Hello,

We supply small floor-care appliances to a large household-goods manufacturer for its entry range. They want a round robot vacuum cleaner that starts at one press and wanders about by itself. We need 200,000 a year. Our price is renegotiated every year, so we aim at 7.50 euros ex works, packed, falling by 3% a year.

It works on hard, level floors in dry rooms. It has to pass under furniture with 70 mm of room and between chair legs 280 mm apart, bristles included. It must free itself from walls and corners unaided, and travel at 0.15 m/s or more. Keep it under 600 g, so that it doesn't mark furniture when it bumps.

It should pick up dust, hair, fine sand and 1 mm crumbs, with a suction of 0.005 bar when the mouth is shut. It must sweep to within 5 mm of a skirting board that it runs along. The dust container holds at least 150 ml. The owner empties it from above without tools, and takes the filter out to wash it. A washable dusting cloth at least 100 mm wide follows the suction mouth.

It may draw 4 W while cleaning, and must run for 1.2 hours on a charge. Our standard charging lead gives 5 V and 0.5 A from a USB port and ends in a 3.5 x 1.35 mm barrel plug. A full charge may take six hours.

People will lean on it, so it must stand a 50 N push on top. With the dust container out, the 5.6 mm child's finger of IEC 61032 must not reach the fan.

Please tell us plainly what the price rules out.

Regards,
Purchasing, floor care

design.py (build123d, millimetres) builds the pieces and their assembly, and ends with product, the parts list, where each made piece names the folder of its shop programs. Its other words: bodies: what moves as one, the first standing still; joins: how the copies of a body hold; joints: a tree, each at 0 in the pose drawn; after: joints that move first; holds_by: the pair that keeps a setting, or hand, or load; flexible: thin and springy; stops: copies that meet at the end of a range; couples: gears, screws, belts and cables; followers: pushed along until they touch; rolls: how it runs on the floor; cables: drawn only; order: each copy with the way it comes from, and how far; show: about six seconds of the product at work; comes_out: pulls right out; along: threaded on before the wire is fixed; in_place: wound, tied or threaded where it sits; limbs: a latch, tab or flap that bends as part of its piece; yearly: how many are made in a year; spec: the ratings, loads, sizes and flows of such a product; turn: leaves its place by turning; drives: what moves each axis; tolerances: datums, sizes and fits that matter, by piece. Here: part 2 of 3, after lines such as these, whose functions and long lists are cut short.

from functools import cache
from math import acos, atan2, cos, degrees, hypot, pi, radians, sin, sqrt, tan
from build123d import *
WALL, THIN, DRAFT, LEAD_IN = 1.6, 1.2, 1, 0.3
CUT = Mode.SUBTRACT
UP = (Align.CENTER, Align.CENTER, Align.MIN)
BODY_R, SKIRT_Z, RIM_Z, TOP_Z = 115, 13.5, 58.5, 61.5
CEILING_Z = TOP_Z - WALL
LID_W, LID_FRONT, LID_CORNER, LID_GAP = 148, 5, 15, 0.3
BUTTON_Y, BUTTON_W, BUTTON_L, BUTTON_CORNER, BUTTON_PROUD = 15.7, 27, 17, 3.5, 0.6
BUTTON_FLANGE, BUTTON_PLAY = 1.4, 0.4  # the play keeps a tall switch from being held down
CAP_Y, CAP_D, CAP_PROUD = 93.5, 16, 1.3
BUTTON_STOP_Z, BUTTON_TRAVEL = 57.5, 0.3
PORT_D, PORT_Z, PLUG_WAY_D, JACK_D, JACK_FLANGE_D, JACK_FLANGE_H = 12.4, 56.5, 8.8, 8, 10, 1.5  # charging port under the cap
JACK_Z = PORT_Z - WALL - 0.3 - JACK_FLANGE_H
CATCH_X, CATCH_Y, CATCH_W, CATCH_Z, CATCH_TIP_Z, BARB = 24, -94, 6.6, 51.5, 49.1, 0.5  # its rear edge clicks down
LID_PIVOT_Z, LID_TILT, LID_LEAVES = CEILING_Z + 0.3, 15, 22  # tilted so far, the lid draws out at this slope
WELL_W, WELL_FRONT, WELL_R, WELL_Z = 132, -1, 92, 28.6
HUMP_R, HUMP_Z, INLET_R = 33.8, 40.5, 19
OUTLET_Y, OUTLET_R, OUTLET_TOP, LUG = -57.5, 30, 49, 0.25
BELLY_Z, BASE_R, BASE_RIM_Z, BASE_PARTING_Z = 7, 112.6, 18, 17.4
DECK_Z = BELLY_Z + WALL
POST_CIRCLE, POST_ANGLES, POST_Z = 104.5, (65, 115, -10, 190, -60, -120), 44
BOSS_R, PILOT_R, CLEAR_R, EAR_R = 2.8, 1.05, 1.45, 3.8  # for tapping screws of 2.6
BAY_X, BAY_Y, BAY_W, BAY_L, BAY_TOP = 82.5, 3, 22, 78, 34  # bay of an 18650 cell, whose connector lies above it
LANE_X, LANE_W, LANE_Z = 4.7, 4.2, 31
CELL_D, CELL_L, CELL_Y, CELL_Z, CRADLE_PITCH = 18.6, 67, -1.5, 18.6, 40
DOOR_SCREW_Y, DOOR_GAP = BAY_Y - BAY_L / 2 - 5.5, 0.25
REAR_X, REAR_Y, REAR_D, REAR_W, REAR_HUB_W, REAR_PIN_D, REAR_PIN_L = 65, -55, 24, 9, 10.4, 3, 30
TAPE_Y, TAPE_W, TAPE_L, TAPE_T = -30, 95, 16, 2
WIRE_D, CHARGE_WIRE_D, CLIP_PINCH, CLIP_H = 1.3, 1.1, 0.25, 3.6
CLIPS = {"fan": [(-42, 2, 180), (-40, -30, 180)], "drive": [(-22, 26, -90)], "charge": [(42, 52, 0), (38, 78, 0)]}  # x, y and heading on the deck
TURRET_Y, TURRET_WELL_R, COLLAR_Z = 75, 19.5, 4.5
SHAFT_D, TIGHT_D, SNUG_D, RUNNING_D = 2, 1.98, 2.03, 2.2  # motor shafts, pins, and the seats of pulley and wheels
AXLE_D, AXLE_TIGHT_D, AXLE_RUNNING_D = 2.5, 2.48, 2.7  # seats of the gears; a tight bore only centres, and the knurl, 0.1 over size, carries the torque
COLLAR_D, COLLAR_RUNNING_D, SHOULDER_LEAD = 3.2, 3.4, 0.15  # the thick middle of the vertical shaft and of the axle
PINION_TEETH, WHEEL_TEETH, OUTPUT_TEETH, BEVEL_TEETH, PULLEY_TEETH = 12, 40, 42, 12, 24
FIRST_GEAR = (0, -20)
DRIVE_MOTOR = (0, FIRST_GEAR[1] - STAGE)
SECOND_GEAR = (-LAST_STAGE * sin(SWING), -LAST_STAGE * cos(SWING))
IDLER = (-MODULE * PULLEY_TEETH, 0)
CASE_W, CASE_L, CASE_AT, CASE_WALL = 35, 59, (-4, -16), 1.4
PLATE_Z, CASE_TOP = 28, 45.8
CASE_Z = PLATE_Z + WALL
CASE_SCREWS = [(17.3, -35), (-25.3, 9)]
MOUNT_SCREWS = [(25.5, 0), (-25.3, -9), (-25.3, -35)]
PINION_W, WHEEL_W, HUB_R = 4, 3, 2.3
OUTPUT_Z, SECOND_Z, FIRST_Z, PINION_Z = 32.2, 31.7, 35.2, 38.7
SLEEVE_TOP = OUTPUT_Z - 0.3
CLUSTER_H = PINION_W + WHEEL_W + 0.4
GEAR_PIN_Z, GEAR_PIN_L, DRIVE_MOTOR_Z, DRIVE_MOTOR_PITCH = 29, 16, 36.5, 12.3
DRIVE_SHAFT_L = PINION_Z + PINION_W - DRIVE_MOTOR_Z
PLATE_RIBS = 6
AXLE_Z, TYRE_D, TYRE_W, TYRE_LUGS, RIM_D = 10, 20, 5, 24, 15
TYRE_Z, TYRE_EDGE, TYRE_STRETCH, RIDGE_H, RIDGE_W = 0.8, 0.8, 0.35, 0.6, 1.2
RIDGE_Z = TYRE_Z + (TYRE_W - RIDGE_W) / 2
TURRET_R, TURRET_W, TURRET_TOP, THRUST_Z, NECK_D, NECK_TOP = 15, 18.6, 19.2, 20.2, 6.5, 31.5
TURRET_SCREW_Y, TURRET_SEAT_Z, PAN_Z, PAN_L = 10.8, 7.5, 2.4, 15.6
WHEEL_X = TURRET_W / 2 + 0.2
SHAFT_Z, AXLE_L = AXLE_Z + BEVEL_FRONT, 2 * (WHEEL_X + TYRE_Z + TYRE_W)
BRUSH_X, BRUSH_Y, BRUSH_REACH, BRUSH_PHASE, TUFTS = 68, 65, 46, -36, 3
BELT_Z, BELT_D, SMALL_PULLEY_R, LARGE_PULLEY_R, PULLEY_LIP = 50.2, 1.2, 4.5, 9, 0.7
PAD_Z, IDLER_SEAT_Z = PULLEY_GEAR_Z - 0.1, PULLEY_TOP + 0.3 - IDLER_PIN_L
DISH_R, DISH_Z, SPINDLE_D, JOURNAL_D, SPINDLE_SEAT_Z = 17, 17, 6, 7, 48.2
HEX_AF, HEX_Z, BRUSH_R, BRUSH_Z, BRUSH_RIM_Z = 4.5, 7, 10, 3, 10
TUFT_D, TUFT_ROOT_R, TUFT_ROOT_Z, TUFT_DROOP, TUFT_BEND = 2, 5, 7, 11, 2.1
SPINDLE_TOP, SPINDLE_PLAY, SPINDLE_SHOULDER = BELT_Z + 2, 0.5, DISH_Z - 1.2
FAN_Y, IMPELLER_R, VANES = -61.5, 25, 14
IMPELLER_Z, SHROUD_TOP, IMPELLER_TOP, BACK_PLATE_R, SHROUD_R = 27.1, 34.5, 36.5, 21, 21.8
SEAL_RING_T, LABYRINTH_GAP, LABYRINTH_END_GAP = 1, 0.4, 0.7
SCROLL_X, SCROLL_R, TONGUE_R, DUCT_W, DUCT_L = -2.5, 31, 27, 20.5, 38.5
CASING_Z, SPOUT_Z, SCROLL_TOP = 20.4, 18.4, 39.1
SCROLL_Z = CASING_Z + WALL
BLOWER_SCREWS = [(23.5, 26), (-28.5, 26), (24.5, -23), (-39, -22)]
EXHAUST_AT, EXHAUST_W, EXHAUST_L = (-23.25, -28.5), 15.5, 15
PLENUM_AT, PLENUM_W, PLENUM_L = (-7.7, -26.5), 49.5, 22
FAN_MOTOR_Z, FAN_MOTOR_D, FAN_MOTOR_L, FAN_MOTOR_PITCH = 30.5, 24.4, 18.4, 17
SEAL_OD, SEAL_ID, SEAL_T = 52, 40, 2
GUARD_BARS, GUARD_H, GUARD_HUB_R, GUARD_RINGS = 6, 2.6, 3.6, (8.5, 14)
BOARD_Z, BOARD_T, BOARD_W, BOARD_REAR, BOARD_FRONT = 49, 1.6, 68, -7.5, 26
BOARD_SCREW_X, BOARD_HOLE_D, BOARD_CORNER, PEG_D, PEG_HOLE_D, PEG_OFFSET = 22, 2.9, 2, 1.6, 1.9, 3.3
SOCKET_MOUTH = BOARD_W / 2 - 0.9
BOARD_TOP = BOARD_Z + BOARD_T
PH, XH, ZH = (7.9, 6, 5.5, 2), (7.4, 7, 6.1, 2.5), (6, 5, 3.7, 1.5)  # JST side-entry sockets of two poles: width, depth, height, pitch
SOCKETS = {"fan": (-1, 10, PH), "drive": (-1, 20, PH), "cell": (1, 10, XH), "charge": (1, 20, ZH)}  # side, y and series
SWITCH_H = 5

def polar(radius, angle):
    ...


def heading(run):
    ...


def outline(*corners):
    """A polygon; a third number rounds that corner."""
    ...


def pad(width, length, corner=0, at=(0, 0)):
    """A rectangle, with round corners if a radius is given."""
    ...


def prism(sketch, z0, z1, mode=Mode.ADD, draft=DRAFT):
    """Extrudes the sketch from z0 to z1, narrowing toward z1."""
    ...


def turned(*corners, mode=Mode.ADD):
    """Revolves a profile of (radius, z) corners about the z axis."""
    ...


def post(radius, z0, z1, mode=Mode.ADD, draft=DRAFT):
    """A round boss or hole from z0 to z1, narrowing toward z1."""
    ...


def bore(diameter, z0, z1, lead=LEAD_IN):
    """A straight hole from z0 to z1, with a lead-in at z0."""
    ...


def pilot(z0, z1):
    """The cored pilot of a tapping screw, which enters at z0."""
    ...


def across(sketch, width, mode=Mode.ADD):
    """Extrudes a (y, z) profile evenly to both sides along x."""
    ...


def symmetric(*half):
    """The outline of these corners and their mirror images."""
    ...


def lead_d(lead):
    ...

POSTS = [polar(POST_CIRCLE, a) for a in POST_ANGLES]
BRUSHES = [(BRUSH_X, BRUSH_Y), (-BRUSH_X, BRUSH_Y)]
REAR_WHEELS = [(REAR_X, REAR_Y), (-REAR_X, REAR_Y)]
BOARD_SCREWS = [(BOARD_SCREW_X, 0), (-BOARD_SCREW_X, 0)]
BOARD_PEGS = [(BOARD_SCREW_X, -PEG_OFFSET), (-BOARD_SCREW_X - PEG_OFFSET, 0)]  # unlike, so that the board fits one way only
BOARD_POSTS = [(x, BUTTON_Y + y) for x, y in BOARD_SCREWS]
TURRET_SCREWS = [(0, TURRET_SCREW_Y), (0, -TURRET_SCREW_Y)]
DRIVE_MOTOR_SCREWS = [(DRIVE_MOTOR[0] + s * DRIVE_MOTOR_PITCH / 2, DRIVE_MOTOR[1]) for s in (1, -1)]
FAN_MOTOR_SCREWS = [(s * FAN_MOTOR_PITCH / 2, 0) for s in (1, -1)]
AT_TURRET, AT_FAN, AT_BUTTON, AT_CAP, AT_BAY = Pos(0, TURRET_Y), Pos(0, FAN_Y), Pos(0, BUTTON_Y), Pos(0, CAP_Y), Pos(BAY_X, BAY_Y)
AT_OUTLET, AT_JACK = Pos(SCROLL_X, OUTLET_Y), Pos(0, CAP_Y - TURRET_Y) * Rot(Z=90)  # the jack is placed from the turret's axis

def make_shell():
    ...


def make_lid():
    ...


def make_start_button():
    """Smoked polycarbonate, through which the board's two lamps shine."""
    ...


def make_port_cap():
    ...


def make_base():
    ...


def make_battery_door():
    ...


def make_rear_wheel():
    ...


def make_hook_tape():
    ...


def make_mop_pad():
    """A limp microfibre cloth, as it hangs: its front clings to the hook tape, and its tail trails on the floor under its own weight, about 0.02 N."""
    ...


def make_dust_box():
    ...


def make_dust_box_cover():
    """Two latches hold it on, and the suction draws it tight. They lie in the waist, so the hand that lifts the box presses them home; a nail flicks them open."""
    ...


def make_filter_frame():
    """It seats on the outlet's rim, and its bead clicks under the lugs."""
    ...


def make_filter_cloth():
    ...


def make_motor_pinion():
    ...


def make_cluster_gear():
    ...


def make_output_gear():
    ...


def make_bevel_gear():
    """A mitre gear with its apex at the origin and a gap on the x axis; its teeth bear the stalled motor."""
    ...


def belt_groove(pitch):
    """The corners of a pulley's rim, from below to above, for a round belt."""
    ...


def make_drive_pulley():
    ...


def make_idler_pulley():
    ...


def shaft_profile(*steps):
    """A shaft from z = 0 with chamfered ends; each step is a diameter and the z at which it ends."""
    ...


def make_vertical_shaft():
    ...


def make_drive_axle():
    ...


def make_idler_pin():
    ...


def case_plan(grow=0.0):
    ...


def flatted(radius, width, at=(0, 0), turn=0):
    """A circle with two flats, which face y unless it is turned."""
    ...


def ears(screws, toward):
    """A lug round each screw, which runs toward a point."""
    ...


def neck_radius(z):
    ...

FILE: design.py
def jack_stand():
    """Two ribbed prongs on which the charging socket's flange rests; one keys its flat, and the lead leaves between them."""
    with BuildPart() as stand:
        post(JACK_FLANGE_D / 2 + 0.9, CASE_Z, JACK_Z, draft=0.6)
        prism(pad(1.5, JACK_FLANGE_D + 7), CASE_Z, JACK_Z - 3, draft=0.6)
        prism(jack_plan(0.2), JACK_Z, CASE_Z, CUT, draft=0.6)
        prism(pad(2 * JACK_FLANGE_D, 7.2), JACK_Z, CASE_Z, CUT, draft=0.6)
    return stand.part


@cache
def make_gearbox_plate():
    inward = lambda at: (0, at[1])
    with BuildPart() as plate:
        with BuildSketch(Plane.XY.offset(PLATE_Z)):
            add(case_plan())
            Circle(TURRET_WELL_R + WALL)
            add(ears(CASE_SCREWS + MOUNT_SCREWS, inward))
            add(pad(JACK_FLANGE_D + 10, JACK_FLANGE_D + 1, 3, (0, CAP_Y - TURRET_Y)))
        extrude(amount=WALL)
        add(AT_JACK * jack_stand())
        # a pilot for the turret well below, and one for the cover above
        r = TURRET_WELL_R - 0.12
        turned((r, PLATE_Z), (r - 0.03, PLATE_Z - 1.6), (r - 0.4, PLATE_Z - 2), (r - 1.15, PLATE_Z - 2), (r - THIN, PLATE_Z))
        prism(case_plan(-CASE_WALL - 0.1), CASE_Z, CASE_Z + THIN, draft=5)
        prism(case_plan(-CASE_WALL - 1.2), CASE_Z, CASE_Z + THIN, CUT, draft=0)
        # hood for the motor: size 130, 20 x 15, with a 6 mm boss and M2 holes 12.3 apart
        prism(flatted(11.7, 18.2, DRIVE_MOTOR), CASE_Z, DRIVE_MOTOR_Z + CASE_WALL)
        prism(flatted(10.4, 15.8, DRIVE_MOTOR), PLATE_Z, DRIVE_MOTOR_Z, CUT)
        with Locations(DRIVE_MOTOR):
            bore(6.1, DRIVE_MOTOR_Z, DRIVE_MOTOR_Z + CASE_WALL)
        with Locations(DRIVE_MOTOR_SCREWS):
            post(1.2, DRIVE_MOTOR_Z, DRIVE_MOTOR_Z + CASE_WALL, CUT)
        # sleeve for the turret's neck; its foot is the thrust face
        post(NECK_D / 2 + 1.8, PLATE_Z, THRUST_Z)
        with BuildPart():  # ribs carry a hand's weight from the sleeve to the well's rim
            with PolarLocations(r / 2 + 1, PLATE_RIBS):
                prism(pad(r - 3.5, THIN), PLATE_Z, THRUST_Z + 2, draft=0.6)
            turned((0, PLATE_Z), (r, PLATE_Z), (r, PLATE_Z - 1.5), (NECK_D / 2 + 1, THRUST_Z + 2), (0, THRUST_Z + 2), mode=Mode.INTERSECT)
        post(NECK_D / 2 + WALL, CASE_Z, SLEEVE_TOP)
        turned((0, THRUST_Z), (NECK_D / 2 + 0.5, THRUST_Z), *[(neck_radius(z) + 0.1, z) for z in (THRUST_Z + 0.4, SLEEVE_TOP)], (0, SLEEVE_TOP), mode=CUT)
        for at, z in ((FIRST_GEAR, FIRST_Z), (SECOND_GEAR, SECOND_Z)):
            with Locations(at):
                post(HUB_R, CASE_Z, z - 0.05)
                bore(SNUG_D, z - 0.05, GEAR_PIN_Z)
        with Locations(CASE_SCREWS):
            post(BOSS_R, PLATE_Z, CASE_Z - 8.5)
            pilot(CASE_Z, CASE_Z - 7.3)
        with Locations(MOUNT_SCREWS):
            post(CLEAR_R, PLATE_Z, CASE_Z, CUT)
    return plate.part


@cache
def make_gearbox_cover():
    roof, stack = CASE_TOP - CASE_WALL, CLUSTER_H + 0.4
    with BuildPart() as cover:
        prism(case_plan(), CASE_Z, CASE_TOP)
        fillet(cover.edges().group_by(Axis.Z)[-1], 1.5)
        prism(ears(CASE_SCREWS, lambda at: (0, at[1])), CASE_Z, CASE_Z + WALL, draft=0)
        prism(case_plan(-CASE_WALL), CASE_Z, roof, CUT)
        with Locations(CASE_SCREWS):
            post(CLEAR_R, CASE_Z, CASE_Z + WALL, CUT)
        for at, z in ((FIRST_GEAR, FIRST_Z + stack), (SECOND_GEAR, SECOND_Z + stack)):
            with Locations(at):
                post(HUB_R, roof, z)
                post(HUB_R, CASE_TOP, PAD_Z)
                bore(SNUG_D, z, GEAR_PIN_Z + GEAR_PIN_L + 0.2)
        with Locations(DRIVE_MOTOR):  # a rest under the board's front edge
            post(3.1, CASE_TOP, BOARD_Z - 0.1)
            post(1.8, roof, BOARD_Z - 0.1 - THIN, CUT)
        # upper bearing of the vertical shaft, and the idler pin's seat, on whose floor the pin stops
        post(HUB_R + 0.2, roof, roof - 2)
        bore(AXLE_RUNNING_D, roof - 2, CASE_TOP)
        with Locations(IDLER):
            post(HUB_R + 0.2, roof, IDLER_SEAT_Z - THIN)
            post(HUB_R + 0.2, CASE_TOP, PAD_Z)
            bore(TIGHT_D, PAD_Z, IDLER_SEAT_Z)
    return cover.part


def turret_plan(grow=0.0):
    return flatted(TURRET_R + grow, TURRET_W + 2 * grow, turn=90)


def axle_bore(length=AXLE_L):
    with BuildPart() as hole:
        with Locations((0, 0, AXLE_Z)):
            Cylinder(AXLE_RUNNING_D / 2, length, rotation=(0, 90, 0))
    return hole.part


@cache
def make_turret_body():
    roof = TURRET_TOP - CASE_WALL
    with BuildPart() as turret:
        prism(turret_plan(), AXLE_Z, TURRET_TOP)
        fillet(turret.edges().group_by(Axis.Z)[-1], 1)
        prism(turret_plan(-CASE_WALL), AXLE_Z, roof, CUT)
        post(NECK_D / 2 + 1.6, TURRET_TOP, THRUST_Z)
        turned((0, THRUST_Z), (NECK_D / 2, THRUST_Z), (neck_radius(NECK_TOP - 0.5), NECK_TOP - 0.5), (NECK_D / 2 - 0.6, NECK_TOP), (0, NECK_TOP))
        bore(COLLAR_RUNNING_D, roof, roof + 3.2)
        post(COLLAR_RUNNING_D / 2 + 0.22, NECK_TOP, roof + 3.2, CUT)
        with Locations(TURRET_SCREWS):
            post(BOSS_R, roof, AXLE_Z)
        for x, y in TURRET_SCREWS:
            prism(pad(2.4, 2.4, at=(x, y * 1.22)), roof, AXLE_Z)
        with Locations(TURRET_SCREWS):
            pilot(AXLE_Z, roof + 0.3)
        add(axle_bore(), mode=CUT)
    return turret.part


@cache
def make_turret_cover():
    peg_x = TURRET_W / 2 - CASE_WALL - 1.1
    peg_y = sqrt((TURRET_R - CASE_WALL - 1.1) ** 2 - peg_x**2)
    with BuildPart() as cover:
        prism(turret_plan(), AXLE_Z, AXLE_Z - WALL)
        prism(pad(TURRET_W - 0.2, PAN_L, 1.5), AXLE_Z - WALL, PAN_Z)
        fillet(cover.edges().group_by(Axis.Z)[0], 1)
        prism(pad(2 * BOSS_R, 2 * (TURRET_SCREW_Y + BOSS_R), 2), AXLE_Z - WALL, TURRET_SEAT_Z)  # raised seats keep the screw heads within a driver's reach beside the pan
        prism(pad(TURRET_W - 2 * CASE_WALL, PAN_L - 2 * CASE_WALL, 0.5), AXLE_Z, PAN_Z + THIN, CUT)
        with GridLocations(2 * peg_x, 2 * peg_y, 2, 2):  # pegs in the body's corners
            turned((0, AXLE_Z), (1, AXLE_Z), (0.97, AXLE_Z + 1.4), (0.65, AXLE_Z + 1.8), (0, AXLE_Z + 1.8))
        with Locations(TURRET_SCREWS):
            post(CLEAR_R, TURRET_SEAT_Z, AXLE_Z, CUT)
        add(axle_bore(), mode=CUT)
    return cover.part


@cache
def make_drive_wheel():
    """A ridge round the rim keeps the tyre on while the turret scrubs it sideways."""
    r, w, web = RIM_D / 2, TYRE_Z + TYRE_W, TYRE_Z + THIN
    with BuildPart() as wheel:
        turned((0, 0), (2.7, 0), (2.75, TYRE_Z), (r - 0.05, TYRE_Z), (r, RIDGE_Z), (r + RIDGE_H, RIDGE_Z), (r + RIDGE_H - 0.05, RIDGE_Z + RIDGE_W), (r, RIDGE_Z + RIDGE_W),
               (r - 0.05, w - 0.4), (r - 0.3, w), (r - 1.15, w), (r - 1.25, web), (2.7, web), (2.6, w), (0, w))
        bore(TIGHT_D, 0, w, SHOULDER_LEAD)
    return wheel.part


@cache
def make_tyre():
    r, groove = RIM_D / 2 - TYRE_STRETCH, (TYRE_W - RIDGE_W) / 2 - 0.1
    with BuildPart() as tyre:
        turned((r, 0), (TYRE_D / 2, 0, TYRE_EDGE), (TYRE_D / 2, TYRE_W, TYRE_EDGE), (r, TYRE_W), (r, TYRE_W - groove), (RIM_D / 2 + RIDGE_H, TYRE_W - groove), (RIM_D / 2 + RIDGE_H, groove), (r, groove))
        with PolarLocations(TYRE_D / 2, TYRE_LUGS, 180 / TYRE_LUGS):
            Box(0.8, 0.8, TYRE_W, align=UP, mode=CUT)
    return tyre.part


# ---------------------------------------------------------------- side brushes


def hexagon(flats):
    with BuildSketch() as plan:
        RegularPolygon(flats / 2, 6, major_radius=False)
    return plan.sketch


@cache
def make_brush_spindle():
    r, flange, flat = SPINDLE_D / 2, LARGE_PULLEY_R + PULLEY_LIP, HEX_AF / 2
    with BuildPart() as spindle:
        turned((0, SPINDLE_SHOULDER), (r - 0.3, SPINDLE_SHOULDER), (r, SPINDLE_SHOULDER + 0.3), (r, DISH_Z + 4), (JOURNAL_D / 2, SPINDLE_SEAT_Z - 3), (JOURNAL_D / 2, SPINDLE_SEAT_Z), (flange, SPINDLE_SEAT_Z + 0.15),
               *belt_groove(LARGE_PULLEY_R), (flange, SPINDLE_TOP), (0, SPINDLE_TOP))
        post(2, SPINDLE_TOP, SPINDLE_SHOULDER + 1.2, CUT)
        with BuildSketch(Plane.XY.offset(SPINDLE_TOP)):  # four spokes
            Circle(LARGE_PULLEY_R - 1.9)
            Circle(JOURNAL_D / 2 - 0.2, mode=CUT)
            Rectangle(3 * flange, THIN, mode=CUT)
            Rectangle(THIN, 3 * flange, mode=CUT)
        extrude(amount=-2.7, mode=CUT)
        # split hexagon with two barbs, on which the brush clicks
        prism(hexagon(HEX_AF), HEX_Z - 0.1, SPINDLE_SHOULDER, draft=0)
        half = [(flat, HEX_Z - 0.05), (flat + 0.4, HEX_Z - 0.45), (flat + 0.4, HEX_Z - 0.8), (flat - 0.6, HEX_Z - 2.6)]
        across(symmetric(*half), 2.4)
        across(outline((-0.7, BRUSH_Z), (0.7, BRUSH_Z), (0.6, SPINDLE_SHOULDER - 1), (-0.6, SPINDLE_SHOULDER - 1)), 2 * SPINDLE_D, CUT)
    return spindle.part


TUFT_PLACES = [Rot(Z=360 * k / TUFTS) * Pos(TUFT_ROOT_R, 0, TUFT_ROOT_Z) * Rot(Y=90 + TUFT_DROOP) for k in range(TUFTS)]


@cache
def make_brush_blank():
    """The hub as it leaves the mould, before the tufts' holes are drilled."""
    r, floor = BRUSH_R, BRUSH_Z + 1.4
    with BuildPart() as hub:
        turned((0, BRUSH_Z), (r - 0.15, BRUSH_Z, 1), (r, BRUSH_RIM_Z), (r - 1.4, BRUSH_RIM_Z), (r - 1.5, floor), (4.5, floor), (4.25, SPINDLE_SHOULDER), (0, SPINDLE_SHOULDER))
        with PolarLocations(6.5, TUFTS):
            prism(pad(5.6, 3.9), floor, TUFT_ROOT_Z + 2)
        post(3.2, BRUSH_Z, HEX_Z, CUT)
        prism(hexagon(HEX_AF + 0.45), SPINDLE_SHOULDER, HEX_Z, CUT, draft=0.9)
    return hub.part


@cache
def make_brush_hub():
    with BuildPart() as hub:
        add(make_brush_blank())
        with Locations(TUFT_PLACES):
            Cylinder(TUFT_D / 2, BRUSH_R, align=UP, mode=CUT)
    return hub.part


@cache
def make_tuft():
    length, root = (BRUSH_REACH - TUFT_ROOT_R) / cos(radians(TUFT_DROOP)), 8
    with BuildPart() as tuft:
        Cylinder(TUFT_D / 2 + 0.045, root, align=UP)
        for x, y in [(0, 0), *(polar(0.66, 30 + 60 * k) for k in range(6))]:
            start, tip = Vector(x, y, root - 0.5), Vector(1.3 * x - TUFT_BEND, 5.5 * y, length)
            with Locations(Plane(start, z_dir=tip - start).location):
                Cylinder(0.29, (tip - start).length - 0.2, align=UP)
    return tuft.part


def belt(span):
    """A round belt on the small pulley at the origin and the large one on the x axis."""
    leave = degrees(acos((SMALL_PULLEY_R - LARGE_PULLEY_R) / span))
    small = [polar(SMALL_PULLEY_R, a) for a in (leave, 180, -leave)]
    large = [(span + x, y) for x, y in (polar(LARGE_PULLEY_R, a) for a in (-leave, 0, leave))]
    with BuildPart() as loop:
        with BuildLine() as path:
            ThreePointArc(*small)
            Line(small[-1], large[0])
            ThreePointArc(*large)
            Line(large[-1], small[0])
        with BuildSketch(Plane(path.line @ 0, z_dir=path.line % 0)):
            Circle(BELT_D / 2)
        sweep()
    return loop.part


RIGHT_RUN, LEFT_RUN = (BRUSH_X, BRUSH_Y - TURRET_Y), (-BRUSH_X - IDLER[0], BRUSH_Y - TURRET_Y)


@cache
def make_long_belt():
    return belt(hypot(*RIGHT_RUN))


@cache
def make_short_belt():
    return belt(hypot(*LEFT_RUN))


# ---------------------------------------------------------------- blower


def scroll_plan(grow=0.0):
    """Two half circles that widen anticlockwise from the tongue, and the duct to the rear."""
    wide, narrow = SCROLL_R + grow, TONGUE_R + grow
    centre, left, end = SCROLL_X + SCROLL_R - TONGUE_R, SCROLL_X - wide, -DUCT_L - grow
    right = SCROLL_X - SCROLL_R + DUCT_W + grow
    tongue = (right, -sqrt(narrow**2 - (centre - right) ** 2))
    with BuildSketch() as plan:
        with BuildLine():
            ThreePointArc(tongue, (centre, -narrow), (centre + narrow, 0))
            ThreePointArc((centre + narrow, 0), (SCROLL_X, wide), (left, 0))
            Polyline((left, 0), (left, end), (right, end), tongue)
        make_face()
        fillet(plan.vertices().group_by(Axis.Y)[0], 2.5 + grow)
        fillet(plan.vertices().sort_by_distance(tongue)[0], 2.2 - grow)
    return plan.sketch


def exhaust_plan(grow=0.0):
    return pad(EXHAUST_W + 2 * grow, EXHAUST_L + 2 * grow, 1 + grow, EXHAUST_AT)


def plenum_plan(grow=0.0):
    return pad(PLENUM_W + 2 * grow, PLENUM_L + 2 * grow, 2.4 + grow, PLENUM_AT)


def blower_ears():
    return ears(BLOWER_SCREWS, lambda at: (0, at[1] if at[0] < SCROLL_X - SCROLL_R else 0))


@cache
def make_blower_casing():
    cup = FAN_MOTOR_D / 2 + 0.4
    with BuildPart() as casing:
        with BuildSketch(Plane.XY.offset(CASING_Z)):
            add(scroll_plan(WALL))
            add(blower_ears())
            add(plenum_plan(WALL))  # the exhaust chamber's roof
        extrude(amount=WALL)
        prism(scroll_plan(-0.15), SCROLL_Z, SCROLL_Z + 1, draft=5)  # the cover's pilot
        prism(scroll_plan(-1.2), SCROLL_Z, SCROLL_Z + 1, CUT, draft=0)
        # cup for the motor: size 320, 24.4 across, with a 6.5 mm boss and M2 holes 17 apart
        post(cup + 1.3, SCROLL_Z, FAN_MOTOR_Z + WALL)
        post(cup, CASING_Z, FAN_MOTOR_Z, CUT)
        bore(6.6, FAN_MOTOR_Z, FAN_MOTOR_Z + WALL)
        with Locations(FAN_MOTOR_SCREWS):
            post(1.2, FAN_MOTOR_Z, FAN_MOTOR_Z + WALL, CUT)
        prism(exhaust_plan(THIN), CASING_Z, SPOUT_Z, draft=5)  # spout into the exhaust chamber
        prism(exhaust_plan(), SCROLL_Z, SPOUT_Z, CUT)
        with Locations(BLOWER_SCREWS):
            post(CLEAR_R, CASING_Z, SCROLL_Z, CUT)
    return casing.part


@cache
def make_blower_cover():
    with BuildPart() as cover:
        prism(scroll_plan(WALL), SCROLL_Z, SCROLL_TOP)
        fillet(cover.edges().group_by(Axis.Z)[-1], 1.5)
        prism(blower_ears(), SCROLL_Z, SCROLL_Z + WALL, draft=0)
        prism(scroll_plan(), SCROLL_Z, SCROLL_TOP - WALL, CUT)
        bore(2 * INLET_R, SCROLL_TOP, SCROLL_TOP - WALL, 0.8)
        # labyrinth: the impeller's ring runs between two lips, so that little air returns from the scroll to the inlet
        roof = SCROLL_TOP - WALL
        for inner, low in ((SHROUD_R - LABYRINTH_GAP - THIN, SHROUD_TOP - 0.3), (SHROUD_R + SEAL_RING_T + LABYRINTH_GAP, SHROUD_TOP + LABYRINTH_END_GAP)):
            turned((inner, roof), (inner + THIN, roof), (inner + THIN - 0.04, low), (inner + 0.04, low))
        # finger guard, for when the dust box is out; no gap passes the 5.6 mm child's finger of IEC 61032
        with Locations((0, 0, roof)):
            post(GUARD_HUB_R, 0, GUARD_H)
            post(GUARD_HUB_R - 1.4, GUARD_H, THIN, CUT)
            with PolarLocations((INLET_R + GUARD_HUB_R) / 2, GUARD_BARS):
                prism(pad(INLET_R - GUARD_HUB_R + 1.7, 1.4), 0, GUARD_H)
            for r in GUARD_RINGS:
                turned((r - THIN / 2, 0), (r + THIN / 2, 0), (r + THIN / 2 - 0.05, WALL), (r - THIN / 2 + 0.05, WALL))
        with Locations(BLOWER_SCREWS):
            post(CLEAR_R, SCROLL_Z, SCROLL_Z + WALL, CUT)
    return cover.part


IMPELLER_CONE = [(BACK_PLATE_R, IMPELLER_Z), (SHROUD_R, SHROUD_TOP)]
DOME_Z = FAN_MOTOR_Z + 3.9


@cache
def make_impeller():
    inside = [(0, IMPELLER_Z), *IMPELLER_CONE, (SHROUD_R, IMPELLER_TOP), (0, IMPELLER_TOP)]
    vane_top, ring_top = SHROUD_TOP - THIN, SCROLL_TOP - WALL - LABYRINTH_END_GAP
    with BuildSketch() as vane:  # swept back to 20 degrees at the rim, so that a clean filter doesn't overload the motor
        with BuildLine() as spine:
            ThreePointArc(polar(18, 0), polar(21.3, -14), polar(IMPELLER_R - 0.7, -30))
        SlotArc(spine.edge(), THIN)
    with BuildPart() as impeller:
        # back plate, and the closed dome over the motor
        turned((0, FAN_MOTOR_Z + 2.1), (2.3, FAN_MOTOR_Z + 2.1), (2.4, DOME_Z), (12.5, DOME_Z), (14.7, DOME_Z - 1.8), (14.9, IMPELLER_Z), (IMPELLER_R, IMPELLER_Z), (IMPELLER_R, IMPELLER_Z + THIN),
               (16.1, IMPELLER_Z + THIN), (15.9, DOME_Z - THIN), (13, DOME_Z + THIN), (2.4, DOME_Z + THIN), (2.1, IMPELLER_TOP), (0, IMPELLER_TOP))
        # the vanes taper upward over the back plate, and downward under the shroud
        with PolarLocations(0, VANES):
            prism(vane.sketch, IMPELLER_Z + THIN, vane_top, draft=0.8)
        turned(*inside, mode=Mode.INTERSECT)
        with BuildPart():
            post(IMPELLER_R + 0.1, SHROUD_TOP, vane_top, draft=3)
            with PolarLocations(0, VANES):
                prism(vane.sketch, vane_top, IMPELLER_Z, draft=0.8)
            turned(*inside, mode=CUT)
        turned((SHROUD_R, SHROUD_TOP), (SHROUD_R + SEAL_RING_T, SHROUD_TOP), (SHROUD_R + SEAL_RING_T - 0.03, ring_top), (SHROUD_R + 0.03, ring_top))
        bore(TIGHT_D, FAN_MOTOR_Z + 2.1, IMPELLER_TOP)
    return impeller.part


@cache
def make_fan_seal():
    with BuildPart() as seal:
        Cylinder(SEAL_OD / 2, SEAL_T, align=UP)
        Cylinder(SEAL_ID / 2, SEAL_T, align=UP, mode=CUT)
    return seal.part


# ---------------------------------------------------------------- board and bought parts


@cache
def make_board():
    with BuildPart() as board:
        with BuildSketch():
            add(pad(BOARD_W, BOARD_FRONT - BOARD_REAR, BOARD_CORNER, (0, (BOARD_FRONT + BOARD_REAR) / 2)))
            with Locations(BOARD_SCREWS):
                Circle(BOARD_HOLE_D / 2, mode=CUT)
            with Locations(BOARD_PEGS):
                Circle(PEG_HOLE_D / 2, mode=CUT)
        extrude(amount=BOARD_T)
    return board.part


MOTOR_TAP = 2  # the length of screw that these can motors allow


@cache
def make_drive_motor():
    with BuildPart() as motor:
        prism(flatted(10, 15), 0, -25, draft=0)
        post(5, -25, -27, draft=0)
        post(3, 0, 1.6, draft=0)
        with Locations((4, -8.5, -23), (-4, -8.5, -23)):  # solder tags
            Box(2, 3, 0.4)
        post(SHAFT_D / 2 + 0.02, 1.6, -26, CUT, draft=0)
        with GridLocations(DRIVE_MOTOR_PITCH, 0, 2, 1):
            post(1, 0, -MOTOR_TAP, CUT, draft=0)
    return motor.part


@cache
def make_drive_rotor():
    with BuildPart() as rotor:
        with Locations((0, 0, -25.9)):
            turned(*shaft_profile((SHAFT_D, 25.9 + DRIVE_SHAFT_L)))
    return rotor.part


@cache
def make_fan_motor():
    with BuildPart() as motor:
        turned((0, 1.5), (3.25, 1.5), (3.25, 0), (FAN_MOTOR_D / 2, 0, 0.8), (FAN_MOTOR_D / 2, -FAN_MOTOR_L), (3, -FAN_MOTOR_L), (3, -FAN_MOTOR_L - 0.8), (0, -FAN_MOTOR_L - 0.8))
        with Locations((-9, 4, -FAN_MOTOR_L - 1), (-9, -4, -FAN_MOTOR_L - 1)):  # solder tags
            Box(0.4, 2, 2.4)
        post(SHAFT_D / 2 + 0.02, 1.5, -FAN_MOTOR_L + 0.4, CUT, draft=0)
        with Locations(FAN_MOTOR_SCREWS):
            post(1, 0, -MOTOR_TAP, CUT, draft=0)
    return motor.part


@cache
def make_fan_rotor():
    with BuildPart() as rotor:
        with Locations((0, 0, -FAN_MOTOR_L + 0.5)):
            turned(*shaft_profile((SHAFT_D, FAN_MOTOR_L - 0.5 + IMPELLER_TOP - FAN_MOTOR_Z)))
    return rotor.part


@cache
def make_cell():
    with BuildPart() as cell:
        Cylinder(CELL_D / 2, CELL_L)
        fillet(cell.edges().filter_by(GeomType.CIRCLE), 0.8)
    return cell.part


def jack_plan(grow=0.0):
    with BuildSketch() as plan:
        Circle(JACK_D / 2 + grow)
        with Locations((0, -JACK_D + 0.4 - grow)):
            Rectangle(JACK_D, JACK_D, mode=CUT)
    return plan.sketch


JACK_L = 7


@cache
def make_charging_socket():
    """For a 3.5 x 1.35 barrel plug."""
    with BuildPart() as jack:
        prism(jack_plan(), 0, -JACK_L, draft=0)
        post(JACK_FLANGE_D / 2, 0, JACK_FLANGE_H, draft=0)
        post(3.25, -JACK_L, -JACK_L - 3, draft=0)
        with GridLocations(4, 0, 2, 1):  # solder tags
            prism(pad(0.4, 2), -JACK_L - 3, -JACK_L - 6, draft=0)
        turned((0.675, -7.5), (1.9, -7.5), (1.9, JACK_FLANGE_H), (0, JACK_FLANGE_H), (0, 0), (0.675, 0), mode=CUT)
    return jack.part


@cache
def make_switch():
    with BuildPart() as switch:
        Box(6, 6, 3.5, align=UP)
        with GridLocations(7.5, 4.5, 2, 2):
            Box(1.6, 0.7, 0.3, align=UP)
        post(1.8, 3.5, 1.5 - BUTTON_TRAVEL, CUT, draft=0)
    return switch.part


@cache
def make_switch_plunger():
    with BuildPart() as plunger:
        post(1.75, 1.5, SWITCH_H, draft=0)
    return plunger.part


def plug_nose(series):
    """Width, length and height of the part of a plug that enters its socket."""
    _, depth, height, pitch = series
    return 2.2 * pitch + 0.4, depth - 1.2, height - 1.8


def jst_socket(series):
    """The mouth is at y = 0."""
    width, depth, height, pitch = series
    nose = plug_nose(series)
    with BuildPart() as socket:
        prism(pad(width, depth, at=(0, -depth / 2)), 0, height, draft=0)
        with GridLocations(pitch, 0, 2, 1):
            prism(pad(0.5, 2.4, at=(0, -depth - 1.2)), 0, 0.5, draft=0)
        with Locations((0, -nose[1] / 2, height / 2)):
            Box(*nose, mode=CUT)
        prism(pad(1.2, nose[1], at=(0, -nose[1] / 2)), height / 2, height, CUT, draft=0)  # keyway
    return socket.part


def jst_plug(series):
    height, (w, l, h) = series[2], plug_nose(series)
    with BuildPart() as plug:
        with Locations((0, -l / 2, height / 2)):
            Box(w + 0.06, l, h)
        with Locations((0, 1, height / 2)):
            Box(w + 1, 2, h + 0.8)
        prism(pad(1, l - 0.8, at=(0, 0.4 - l / 2)), height / 2, height - 0.3, draft=0)  # key
    return plug.part


@cache
def make_board_socket():
    return jst_socket(PH)


@cache
def make_board_plug():
    return jst_plug(PH)


@cache
def make_cell_lead_socket():
    return jst_socket(XH)


@cache
def make_cell_lead_plug():
    return jst_plug(XH)


@cache
def make_charge_lead_socket():
    return jst_socket(ZH)


@cache
def make_charge_lead_plug():
    return jst_plug(ZH)


CONNECTOR_L, CONNECTOR_PITCH = 24, 2.5


@cache
def make_cell_connector():
    """JST RCY plug and receptacle, mated in line; the wires leave both ends."""
    with BuildPart() as connector:
        Box(6.5, CONNECTOR_L - 9, 4)
        Box(5.2, CONNECTOR_L, 3.2)
    return connector.part


def pan_screw(d, length, head, height, point):
    with BuildPart() as screw:
        turned((0, -length), (point[0], -length), (d / 2, point[1] - length), (d / 2, 0), (head / 2, 0), (head / 2, 0.55 * height), (head / 3, height), (0, height))
        with Locations((0, 0, height)):
            Box(0.55 * head, 0.5, height, mode=CUT)
            Box(0.5, 0.55 * head, height, mode=CUT)
    return screw.part


@cache
def make_tapping_screw():
    return pan_screw(2.6, 8, 4.9, 2.16, (0.25, 2.08))


@cache
def make_long_tapping_screw():
    return pan_screw(2.6, 10, 4.9, 2.16, (0.25, 2.08))


@cache
def make_motor_screw():
    return pan_screw(2, 3, 4, 1.6, (0.75, 0.24))


def dowel(d, length):
    with BuildPart() as pin:
        Cylinder(d / 2, length, align=UP)
        chamfer(pin.edges().filter_by(GeomType.CIRCLE), d / 10)
    return pin.part


@cache
def make_gear_pin():
    return dowel(SHAFT_D, GEAR_PIN_L)


@cache
def make_wheel_pin():
    return dowel(REAR_PIN_D, REAR_PIN_L)


# ---------------------------------------------------------------- assembly


def meshed(at, teeth, mate_at, mate_teeth, mate_turn):
    """The angle at which a gear's teeth lie in the gaps of its mate."""
    line = heading((at[0] - mate_at[0], at[1] - mate_at[1]))
    return line + 180 + 180 / teeth - (mate_turn - line) * mate_teeth / teeth


SECOND_TURN = meshed(SECOND_GEAR, PINION_TEETH, (0, 0), OUTPUT_TEETH, 0)
FIRST_TURN = meshed(FIRST_GEAR, PINION_TEETH, SECOND_GEAR, WHEEL_TEETH, SECOND_TURN)
PINION_TURN = meshed(DRIVE_MOTOR, PINION_TEETH, FIRST_GEAR, WHEEL_TEETH, FIRST_TURN)
IDLER_TURN = meshed(IDLER, PULLEY_TEETH, (0, 0), PULLEY_TEETH, 0)
FROM_BELOW, ALONG_X = Rot(X=180), Rot(Y=90)
AT_AXLE = AT_TURRET * Pos(Z=AXLE_Z)
WHEEL_PLACES = [AT_AXLE * Rot(Z=turn) * ALONG_X * Pos(Z=WHEEL_X) for turn in (0, 180)]
BRUSH_PLACES = [Pos(*at) * Rot(Z=side * BRUSH_PHASE) for at, side in zip(BRUSHES, (1, -1))]
SOCKET_PLACES = {lead: AT_BUTTON * Pos(side * SOCKET_MOUTH, y, BOARD_TOP) * Rot(Z=-90 * side) for lead, (side, y, _) in SOCKETS.items()}
MOTOR_LEADS = ("fan", "drive")

if __name__ == "__main__":
    assembly = Compound(children=[
        Location() * make_base(),  # Base-1
        Location() * make_shell(),  # Shell-1
        Location() * make_lid(),  # Lid-1
        AT_BUTTON * make_start_button(),  # Start button-1
        AT_CAP * make_port_cap(),  # Port cap-1
        *[Pos(*at, POST_Z - WALL) * FROM_BELOW * make_long_tapping_screw() for at in POSTS],  # Shell screw
        AT_TURRET * make_gearbox_plate(),  # Gearbox plate-1
        AT_TURRET * make_gearbox_cover(),  # Gearbox cover-1
        *[AT_TURRET * Pos(*at, CASE_Z + WALL) * make_tapping_screw() for at in CASE_SCREWS],  # Gearbox screw
        *[AT_TURRET * Pos(*at, CASE_Z) * make_tapping_screw() for at in MOUNT_SCREWS],  # Mounting screw
        AT_TURRET * Pos(*DRIVE_MOTOR, DRIVE_MOTOR_Z) * make_drive_motor(),  # Drive motor-1
        AT_TURRET * Pos(*DRIVE_MOTOR, DRIVE_MOTOR_Z) * make_drive_rotor(),  # Drive rotor-1
        *[AT_TURRET * Pos(*at, DRIVE_MOTOR_Z + CASE_WALL) * make_motor_screw() for at in DRIVE_MOTOR_SCREWS],  # Motor screw, nylon patch
        AT_TURRET * Pos(*DRIVE_MOTOR, PINION_Z) * Rot(Z=PINION_TURN) * make_motor_pinion(),  # Motor pinion-1
        AT_TURRET * Pos(*FIRST_GEAR, FIRST_Z) * Rot(Z=FIRST_TURN) * make_cluster_gear(),  # Cluster gear-1

        AT_TURRET * Pos(*SECOND_GEAR, SECOND_Z) * Rot(Z=SECOND_TURN) * make_cluster_gear(),  # Cluster gear-2
        *[AT_TURRET * Pos(*at, GEAR_PIN_Z) * make_gear_pin() for at in (FIRST_GEAR, SECOND_GEAR)],  # Gear pin
        AT_TURRET * Pos(Z=OUTPUT_Z) * make_output_gear(),  # Output gear-1
        AT_TURRET * Pos(Z=SHAFT_Z) * make_vertical_shaft(),  # Vertical shaft-1
        AT_AXLE * make_bevel_gear(),  # Bevel gear-1
        AT_AXLE * ALONG_X * Rot(Z=180 / BEVEL_TEETH) * make_bevel_gear(),  # Bevel gear-2
        AT_TURRET * make_turret_body(),  # Turret body-1
        AT_TURRET * make_turret_cover(),  # Turret cover-1
        *[AT_TURRET * Pos(*at, TURRET_SEAT_Z) * FROM_BELOW * make_long_tapping_screw() for at in TURRET_SCREWS],  # Turret screw
        AT_AXLE * ALONG_X * Pos(Z=-AXLE_L / 2) * make_drive_axle(),  # Drive axle-1
        *[place * make_drive_wheel() for place in WHEEL_PLACES],  # Drive wheel
        *[place * Pos(Z=TYRE_Z) * make_tyre() for place in WHEEL_PLACES],  # Tyre
        AT_TURRET * make_drive_pulley(),  # Drive pulley-1
        AT_TURRET * Pos(*IDLER) * Rot(Z=IDLER_TURN) * make_idler_pulley(),  # Idler pulley-1
        AT_TURRET * Pos(*IDLER, IDLER_SEAT_Z) * make_idler_pin(),  # Idler pin-1
        AT_TURRET * Pos(Z=BELT_Z) * Rot(Z=heading(RIGHT_RUN)) * make_long_belt(),  # Long belt-1
        AT_TURRET * Pos(*IDLER, BELT_Z) * Rot(Z=heading(LEFT_RUN)) * make_short_belt(),  # Short belt-1
        *[place * make_brush_spindle() for place in BRUSH_PLACES],  # Brush spindle
        *[place * make_brush_hub() for place in BRUSH_PLACES],  # Brush hub
        *[place * hole * make_tuft() for place in BRUSH_PLACES for hole in TUFT_PLACES],  # Tuft
        *[Pos(*at, REAR_D / 2) * ALONG_X * make_rear_wheel() for at in REAR_WHEELS],  # Rear wheel
        *[Pos(*at, REAR_D / 2) * ALONG_X * Pos(Z=-REAR_PIN_L / 2) * make_wheel_pin() for at in REAR_WHEELS],  # Wheel pin
        AT_FAN * make_blower_casing(),  # Blower casing-1
        AT_FAN * make_blower_cover(),  # Blower cover-1
        AT_FAN * make_impeller(),  # Impeller-1
        AT_FAN * Pos(Z=FAN_MOTOR_Z) * make_fan_motor(),  # Fan motor-1
        AT_FAN * Pos(Z=FAN_MOTOR_Z) * make_fan_rotor(),  # Fan rotor-1
        *[AT_FAN * Pos(*at, FAN_MOTOR_Z + WALL) * make_motor_screw() for at in FAN_MOTOR_SCREWS],  # Motor screw, nylon patch
        *[AT_FAN * Pos(*at, SCROLL_Z + WALL) * make_long_tapping_screw() for at in BLOWER_SCREWS],  # Blower screw
        AT_FAN * Pos(Z=SCROLL_TOP) * make_fan_seal(),  # Fan seal-1
        Location() * make_dust_box(),  # Dust box-1
        Location() * make_dust_box_cover(),  # Dust box cover-1
        AT_OUTLET * make_filter_frame(),  # Filter frame-1
        AT_OUTLET * Pos(Z=OUTLET_TOP + THIN) * make_filter_cloth(),  # Filter cloth-1
        AT_BUTTON * Pos(Z=BOARD_Z) * make_board(),  # Board-1
        *[Pos(*at, BOARD_Z - WALL) * FROM_BELOW * make_long_tapping_screw() for at in BOARD_POSTS],  # Board screw
        AT_BUTTON * Pos(Z=BOARD_TOP) * make_switch(),  # Switch-1
        AT_BUTTON * Pos(Z=BOARD_TOP) * make_switch_plunger(),  # Switch plunger-1
        *[SOCKET_PLACES[lead] * make_board_socket() for lead in MOTOR_LEADS],  # Board socket
        *[SOCKET_PLACES[lead] * make_board_plug() for lead in MOTOR_LEADS],  # Board plug
        SOCKET_PLACES["cell"] * make_cell_lead_socket(),  # Cell lead socket-1
        SOCKET_PLACES["cell"] * make_cell_lead_plug(),  # Cell lead plug-1
        SOCKET_PLACES["charge"] * make_charge_lead_socket(),  # Charge lead socket-1
        SOCKET_PLACES["charge"] * make_charge_lead_plug(),  # Charge lead plug-1
        AT_TURRET * AT_JACK * Pos(Z=JACK_Z) * make_charging_socket(),  # Charging socket-1
        Pos(BAY_X, CELL_Y, CELL_Z) * Rot(X=90) * make_cell(),  # Cell-1
        Pos(BAY_X + LANE_X, CELL_Y, LANE_Z) * make_cell_connector(),  # Cell connector-1
        AT_BAY * make_battery_door(),  # Battery door-1
        Pos(BAY_X, DOOR_SCREW_Y, BELLY_Z) * FROM_BELOW * make_tapping_screw(),  # Door screw-1
        Pos(0, TAPE_Y, BELLY_Z - TAPE_T) * make_hook_tape(),  # Hook tape-1
        Pos(0, TAPE_Y) * make_mop_pad(),  # Mop pad-1
    ])


# ---------------------------------------------------------------- product


def copies(name, count, first=1):
    return [f"{name}-{k}" for k in range(first, first + count)]


def made(name, material, finish, **more):
    return {name: {"folder": name.lower().replace(" ", "_"), "material": material, "finish": finish, **more}}


def tapped(places):
    return [{"male": False, "d": 2, "pitch": 0.4, "from": [x, 0, 0], "to": [x, 0, -MOTOR_TAP]} for x in places]


def hinge(name, on, at, axis=(0, 0, 1), **more):
    return {"name": name, "type": "hinge", "on": on, "moves": name, "at": list(at), "axis": list(axis), **more}


def slide(name, at, axis, travel, **more):
    return {"name": name, "type": "slide", "on": "frame", "moves": name, "at": list(at), "axis": list(axis), "range": [0, travel], **more}


def put(names, way=None, travel=None):
    step = {"put": [names] if isinstance(names, str) else names}
    return {**step, "from": list(way), "travel": travel} if way else step


def in_gearbox(at, z):
    return at[0], TURRET_Y + at[1], z


def wires(*way, d=WIRE_D):
    """The black and the red wire of a lead. Each point of its way is a place, the red wire's offset from it, and perhaps a direction."""
    return [{"d": d, "finish": colour, "through": [["frame", [round(a + side * b, 2) for a, b in zip(at, apart)], *map(list, run)] for at, apart, *run in way]}
            for side, colour in ((-1, "black plastic"), (1, "red plastic"))]


def plugged(lead):
    """Where a lead leaves its plug on the board."""
    side, y, (_, _, height, pitch) = SOCKETS[lead]
    return (side * (SOCKET_MOUTH + 2), BUTTON_Y + y, BOARD_TOP + height / 2), (0, -side * pitch / 2, 0), (side, 0, 0)


def clipped(lead, k):
    """A lead's way through one of its clips, with the red wire on top."""
    x, y, turn = CLIPS[lead][k]
    dx, dy = (round(c) for c in polar(1, turn + 90))
    return [((x + step * dx, y + step * dy, DECK_Z + 1.5), (0, 0, lead_d(lead) / 2), (dx, dy, 0)) for step in (-2.5, 2.5)]


def in_lane(side, y, way, apart=0.7):
    """A point of a lead in one of the lanes above the cell."""
    return (BAY_X + side * LANE_X, y, LANE_Z), (side * apart, 0, 0), (0, way, 0)


ABOVE, BELOW, RIGHT, LEFT, AHEAD = (0, 0, 1), (0, 0, -1), (1, 0, 0), (-1, 0, 0), (0, 1, 0)
BLACK, WHITE, NATURAL, ACETAL = "black plastic", "white plastic", "#ece9df plastic", "acetal (POM)"
DRIVE_MOTOR_NAME = "brushed DC motor size 130, 3.7 V 1.5 W, 8000 rpm, knurled shaft"
FAN_MOTOR_NAME = "brushed DC motor size 320, 3.7 V 2.5 W, 12000 rpm, knurled shaft"
SWITCH_NAME = "tactile switch 6 x 6 x 5, 2.5 N, with return dome"
TAPPING_SCREWS, LONG_TAPPING_SCREWS = ("Gearbox screw", "Mounting screw", "Door screw"), ("Shell screw", "Board screw", "Blower screw", "Turret screw")
RATIO = (WHEEL_TEETH / PINION_TEETH) ** 2 * OUTPUT_TEETH / PINION_TEETH
MOTOR_RPM, FAN_RPM = 8000, 12000
AXLE_SPEED = round(6 * MOTOR_RPM / RATIO)
PLUGS = {"Board plug-1": "Board socket-1", "Board plug-2": "Board socket-2", "Cell lead plug-1": "Cell lead socket-1", "Charge lead plug-1": "Charge lead socket-1"}
LID_PIVOT, LID_WAY, LID_TRAVEL = (0, LID_FRONT, LID_PIVOT_Z), (0, *polar(1, 180 - LID_LEAVES)), 120
CATCH_NAMES = ("rear right catch", "rear left catch")
CATCH_BEND = 4

product = {
    "name": "Round bump-and-go robot vacuum cleaner",
    "yearly": 200000,
    "pieces": {
        **made("Base", "ABS", BLACK), **made("Shell", "ABS", WHITE), **made("Lid", "ABS", WHITE), **made("Start button", "PC", BLACK), **made("Port cap", "TPE", WHITE),
        **made("Battery door", "ABS", BLACK), **made("Rear wheel", "PP", BLACK), **made("Mop pad", "fabric", "#8fcbe0 fabric"),
        **made("Gearbox plate", "ABS", BLACK), **made("Gearbox cover", "ABS", BLACK), **made("Turret body", ACETAL, BLACK), **made("Turret cover", ACETAL, BLACK),
        **made("Motor pinion", ACETAL, NATURAL), **made("Cluster gear", ACETAL, NATURAL), **made("Output gear", ACETAL, NATURAL), **made("Bevel gear", ACETAL, NATURAL),
        **made("Drive pulley", ACETAL, NATURAL), **made("Idler pulley", ACETAL, "grey plastic"), **made("Brush spindle", ACETAL, NATURAL), **made("Brush hub", "PP", BLACK),
        # The drive axle is hardened and tempered like a class 8.8 screw, to a yield of 640 MPa, after heading and knurling.
        **made("Vertical shaft", "cold-heading steel C10C", "nickel"), **made("Drive axle", "cold-heading steel 23MnB4", "nickel"), **made("Idler pin", "cold-heading steel C10C", "nickel"),
        **made("Drive wheel", ACETAL, "dark red plastic"), **made("Tyre", "rubber NR", "black rubber"),
        **made("Blower casing", "ABS", BLACK), **made("Blower cover", "ABS", BLACK), **made("Impeller", "PP", "#d5d8dc plastic"), **made("Fan seal", "foam", "dark grey foam"),
        **made("Dust box", "PP", "#d5d8dc plastic"), **made("Dust box cover", "PP", "#d5d8dc plastic"), **made("Filter frame", "ABS", WHITE), **made("Filter cloth", "felt", "white felt"),
        **made("Board", "FR4", "green plastic"),
        **{name: {"bought": "TAPPING 2.6x8"} for name in TAPPING_SCREWS},
        **{name: {"bought": "TAPPING 2.6x10"} for name in LONG_TAPPING_SCREWS},
        "Motor screw, nylon patch": {"bought": "ISO7045 M2x3"},
        "Gear pin": {"bought": "ISO2338 2x16"},
        "Wheel pin": {"bought": "ISO2338 3x30"},
        "Drive motor": {"bought": DRIVE_MOTOR_NAME, "material": "steel", "finish": "zinc steel", "grams": 16, "threads": tapped((DRIVE_MOTOR_PITCH / 2, -DRIVE_MOTOR_PITCH / 2))},
        "Drive rotor": {"bought": DRIVE_MOTOR_NAME, "material": "steel", "finish": "steel", "grams": 0.8},
        "Fan motor": {"bought": FAN_MOTOR_NAME, "material": "steel", "finish": "zinc steel", "grams": 27, "threads": tapped((FAN_MOTOR_PITCH / 2, -FAN_MOTOR_PITCH / 2))},
        "Fan rotor": {"bought": FAN_MOTOR_NAME, "material": "steel", "finish": "steel", "grams": 0.6},
        # Both belts are stretched by 12%, and slip at about 9 mN m if hair jams a brush.
        "Long belt": {"bought": "round rubber belt 1.2 x 160", "material": "rubber NBR", "finish": "black rubber", "grams": 0.2},
        "Short belt": {"bought": "round rubber belt 1.2 x 140", "material": "rubber NBR", "finish": "black rubber", "grams": 0.2},
        "Tuft": {"bought": "nylon bristle tuft 2 x 42", "material": "PA6", "finish": BLACK, "grams": 0.1, "flexible": True},
        "Hook tape": {"bought": "self-adhesive hook tape 16 x 95", "material": "fabric", "finish": "black fabric", "grams": 1},
        # The cell's own protection circuit reads the thermistor, so its lead has two wires.
        "Cell": {"bought": "18650 lithium-ion battery 3.7 V 1.8 Ah, sleeved, with protection circuit, thermistor and lead", "material": "steel", "finish": "blue plastic", "grams": 44},
        "Cell connector": {"bought": "JST RCY two-pole plug and receptacle, 3 A", "material": "PA6", "finish": "red plastic", "grams": 0.6},
        "Switch": {"bought": SWITCH_NAME, "material": "PA6", "finish": BLACK, "grams": 0.2},
        "Switch plunger": {"bought": SWITCH_NAME, "material": "PA6", "finish": BLACK, "grams": 0.05},
        "Board socket": {"bought": "JST PH socket S2B-PH-SM4-TB, 2 A", "material": "PA6", "finish": NATURAL, "grams": 0.3},
        "Board plug": {"bought": "JST PH plug PHR-2, keyed, 2 A", "material": "PA6", "finish": WHITE, "grams": 0.15},
        # No plug fits another series' socket. The two motors lie in parallel, so their plugs may change places.
        "Cell lead socket": {"bought": "JST XH socket S2B-XH-A, 3 A", "material": "PA6", "finish": NATURAL, "grams": 0.3},
        "Cell lead plug": {"bought": "JST XH plug XHP-2, keyed, 3 A", "material": "PA6", "finish": WHITE, "grams": 0.2},
        "Charge lead socket": {"bought": "JST ZH socket S2B-ZR-SM4A-TF, 1 A", "material": "PA6", "finish": NATURAL, "grams": 0.15},
        "Charge lead plug": {"bought": "JST ZH plug ZHR-2, keyed, 1 A", "material": "PA6", "finish": WHITE, "grams": 0.05},
        "Charging socket": {"bought": "DC panel jack 3.5 x 1.35, 5 V 1 A", "material": "PA6", "finish": BLACK, "grams": 1.5},
    },
    "bodies": {
        "frame": ["Base-1"],
        "turret": ["Turret body-1", "Turret cover-1", *copies("Turret screw", 2)],
        "drive wheels": ["Drive axle-1", "Bevel gear-2", *copies("Drive wheel", 2), *copies("Tyre", 2)],
        "vertical shaft": ["Vertical shaft-1", "Bevel gear-1", "Output gear-1", "Drive pulley-1"],
        "second gear": ["Cluster gear-2"],
        "first gear": ["Cluster gear-1"],
        "drive rotor": ["Drive rotor-1", "Motor pinion-1"],
        "idler": ["Idler pulley-1"],
        "right brush": ["Brush spindle-1", "Brush hub-1", *copies("Tuft", TUFTS)],
        "left brush": ["Brush spindle-2", "Brush hub-2", *copies("Tuft", TUFTS, TUFTS + 1)],
        "right rear wheel": ["Rear wheel-1"],
        "left rear wheel": ["Rear wheel-2"],
        "impeller": ["Fan rotor-1", "Impeller-1"],
        "button": ["Start button-1"],
        "switch": ["Switch plunger-1"],
        "lid": ["Lid-1"],
        "dust box": ["Dust box-1", "Dust box cover-1", "Filter frame-1", "Filter cloth-1"],
        "port cap": ["Port cap-1"],
        "mop": ["Mop pad-1"],
    },
    "joins": [
        # Whatever is pressed on a shaft sits on a knurl, and stops on a shoulder; on the motors, the flat ram stops on the shaft's end.
        ["Motor pinion-1", "Drive rotor-1", "press"], ["Impeller-1", "Fan rotor-1", "press"], ["Idler pin-1", "Gearbox cover-1", "press"],
        *[[wheel, "Vertical shaft-1", "press"] for wheel in ("Bevel gear-1", "Output gear-1", "Drive pulley-1")],
        *[[wheel, "Drive axle-1", "press"] for wheel in ("Bevel gear-2", *copies("Drive wheel", 2))],
        *[[f"Tyre-{k}", f"Drive wheel-{k}", "press"] for k in (1, 2)],  # stretched over the ridge
        *[[f"Brush hub-{k}", f"Brush spindle-{k}", "snap"] for k in (1, 2)],
        *[[f"Tuft-{k + 1}", f"Brush hub-{k // TUFTS + 1}", "press"] for k in range(2 * TUFTS)],  # each tuft is folded round a wire anchor
        *[[pin, "Base-1", "snap"] for pin in copies("Wheel pin", 2)],
        ["Fan seal-1", "Blower cover-1", "glue"], ["Hook tape-1", "Base-1", "glue"],
        ["Dust box cover-1", "Dust box-1", "snap"], ["Filter cloth-1", "Filter frame-1", "glue"],
        ["Filter frame-1", "Dust box-1", "snap"],  # a detent with ramps both ways, since the filter is pulled off to be washed
        *[[part, "Board-1", "solder"] for part in ("Switch-1", *PLUGS.values())],
        *[[plug, socket, "press"] for plug, socket in PLUGS.items()],  # held by their friction locks
    ],
    "joints": [
        # All plain bores are greased. Those in ABS carry the vertical shaft at 205 rpm and the brush spindles at 103.
        hinge("turret", "frame", (0, TURRET_Y, PLATE_Z), holds_by="load"),
        hinge("drive wheels", "turret", (0, TURRET_Y, AXLE_Z), LEFT),
        hinge("vertical shaft", "frame", (0, TURRET_Y, CASE_TOP)),
        hinge("second gear", "frame", in_gearbox(SECOND_GEAR, SECOND_Z)),
        hinge("first gear", "frame", in_gearbox(FIRST_GEAR, FIRST_Z)),
        hinge("drive rotor", "frame", in_gearbox(DRIVE_MOTOR, DRIVE_MOTOR_Z)),
        hinge("idler", "frame", in_gearbox(IDLER, BELT_Z)),
        hinge("right brush", "frame", (*BRUSHES[0], DISH_Z)),
        hinge("left brush", "frame", (*BRUSHES[1], DISH_Z)),
        hinge("right rear wheel", "frame", (*REAR_WHEELS[0], REAR_D / 2), LEFT),
        hinge("left rear wheel", "frame", (*REAR_WHEELS[1], REAR_D / 2), LEFT),
        hinge("impeller", "frame", (0, FAN_Y, FAN_MOTOR_Z)),
        slide("button", (0, BUTTON_Y, TOP_Z), BELOW, BUTTON_TRAVEL, range=[-BUTTON_PLAY, BUTTON_TRAVEL], holds_by=["Start button-1", "Switch plunger-1"]),
        slide("switch", (0, BUTTON_Y, BOARD_TOP), BELOW, BUTTON_TRAVEL),
        # A nail lifts the lid's rear edge with about 10 N, as ramps of 35 degrees bend the two catches aside; the lid tilts about its tongues, and is drawn out to the rear.
        {"name": "lid", "type": "turn-slide", "on": "frame", "moves": "lid", "at": list(LID_PIVOT), "axis": list(LID_WAY), "about": list(LEFT), "range": {"turn": [0, LID_TILT], "slide": [0, LID_TRAVEL]},
         "comes_out": True, "holds_by": "hand", "after": {**{name: CATCH_BEND for name in CATCH_NAMES}, "lid.turn": LID_TILT}},
        slide("dust box", (0, -45, WELL_Z), ABOVE, 45, comes_out=True, holds_by="hand", after={"lid.slide": LID_TRAVEL}),
        slide("port cap", (0, CAP_Y, TOP_Z), ABOVE, 15, loose=True),
        # The cloth's tail floats: the floor lifts it freely, so the robot's weight stays on the wheels. Its front clings to the hook tape, and is peeled off
        slide("mop", (0, TAPE_Y, BELLY_Z - TAPE_T), BELOW, 10, loose=True),
    ],
    "limbs": [
        *[{"name": name, "of": "Lid-1", "box": [[x - CATCH_W, CATCH_Y - 3, CATCH_Z - 3], [x + CATCH_W, CATCH_Y + 3, CEILING_Z - 0.5]], "at": [x, CATCH_Y + 0.7, CEILING_Z - 0.5],
           "axis": list(RIGHT), "range": [0, CATCH_BEND]} for name, x in zip(CATCH_NAMES, (CATCH_X, -CATCH_X))],
    ],
    "stops": [{"joint": "button", "at": -BUTTON_PLAY, "between": ["Start button-1", "Shell-1"]}],
    "followers": [{"joint": "switch", "between": ["Switch plunger-1", "Start button-1"], "toward": -1}],
    # The bevel pair is a differential: the vertical shaft turns by the axle's turn plus the turret's swivel. While the tyres grip, up to a pull of about 1 N, the turret
    # keeps its heading; when the body is blocked one slips, and the shaft's torque swings the turret to a free direction. The couple counts the axle's turn alone
    "couples": [
        {"follows": "vertical shaft", "drive": "drive wheels", "ratio": 1, "between": ["Bevel gear-1", "Bevel gear-2"]},
        {"follows": "second gear", "drive": "vertical shaft", "ratio": -OUTPUT_TEETH / PINION_TEETH, "between": ["Cluster gear-2", "Output gear-1"]},
        {"follows": "first gear", "drive": "second gear", "ratio": -WHEEL_TEETH / PINION_TEETH, "between": ["Cluster gear-1", "Cluster gear-2"]},
        {"follows": "drive rotor", "drive": "first gear", "ratio": -WHEEL_TEETH / PINION_TEETH, "between": ["Motor pinion-1", "Cluster gear-1"]},
        {"follows": "idler", "drive": "vertical shaft", "ratio": -1, "between": ["Idler pulley-1", "Drive pulley-1"]},
        {"follows": "right brush", "drive": "vertical shaft", "between": ["Brush spindle-1", "Drive pulley-1"], "belt": "Long belt-1"},
        {"follows": "left brush", "drive": "idler", "between": ["Brush spindle-2", "Idler pulley-1"], "belt": "Short belt-1"},
    ],
    # The drive motor gives 1 mN m, and 3.7 when stalled, through 38.9:1 at 62%: 0.22 m/s. It also steers, and turns the brushes.
    # At 12000 rpm and 1.2 mN m the fan raises 350 Pa, of which the clean filter (21 cm2) takes 220. It draws 1.6 litres a second, and 0.5 more returns through the labyrinth:
    # 5.2 m/s in the intake tube, which lifts dust, 0.5 mm sand and 1 mm crumbs, and 4 m/s at the grille.
    "drives": [
        {"joint": "drive wheels", "by": ["Drive motor-1", "Drive rotor-1"], "rated": 0.025, "peak": 0.09, "speed": AXLE_SPEED},
        {"joint": "impeller", "by": ["Fan motor-1", "Fan rotor-1"], "rated": 0.0012, "peak": 0.005, "speed": 6 * FAN_RPM},
    ],
    "rolls": {"along": [0, 1, 0], "wheels": [["drive wheels", "Tyre-1"], ["right rear wheel", "Rear wheel-1"], ["left rear wheel", "Rear wheel-2"]], "driven_by": "drive wheels"},
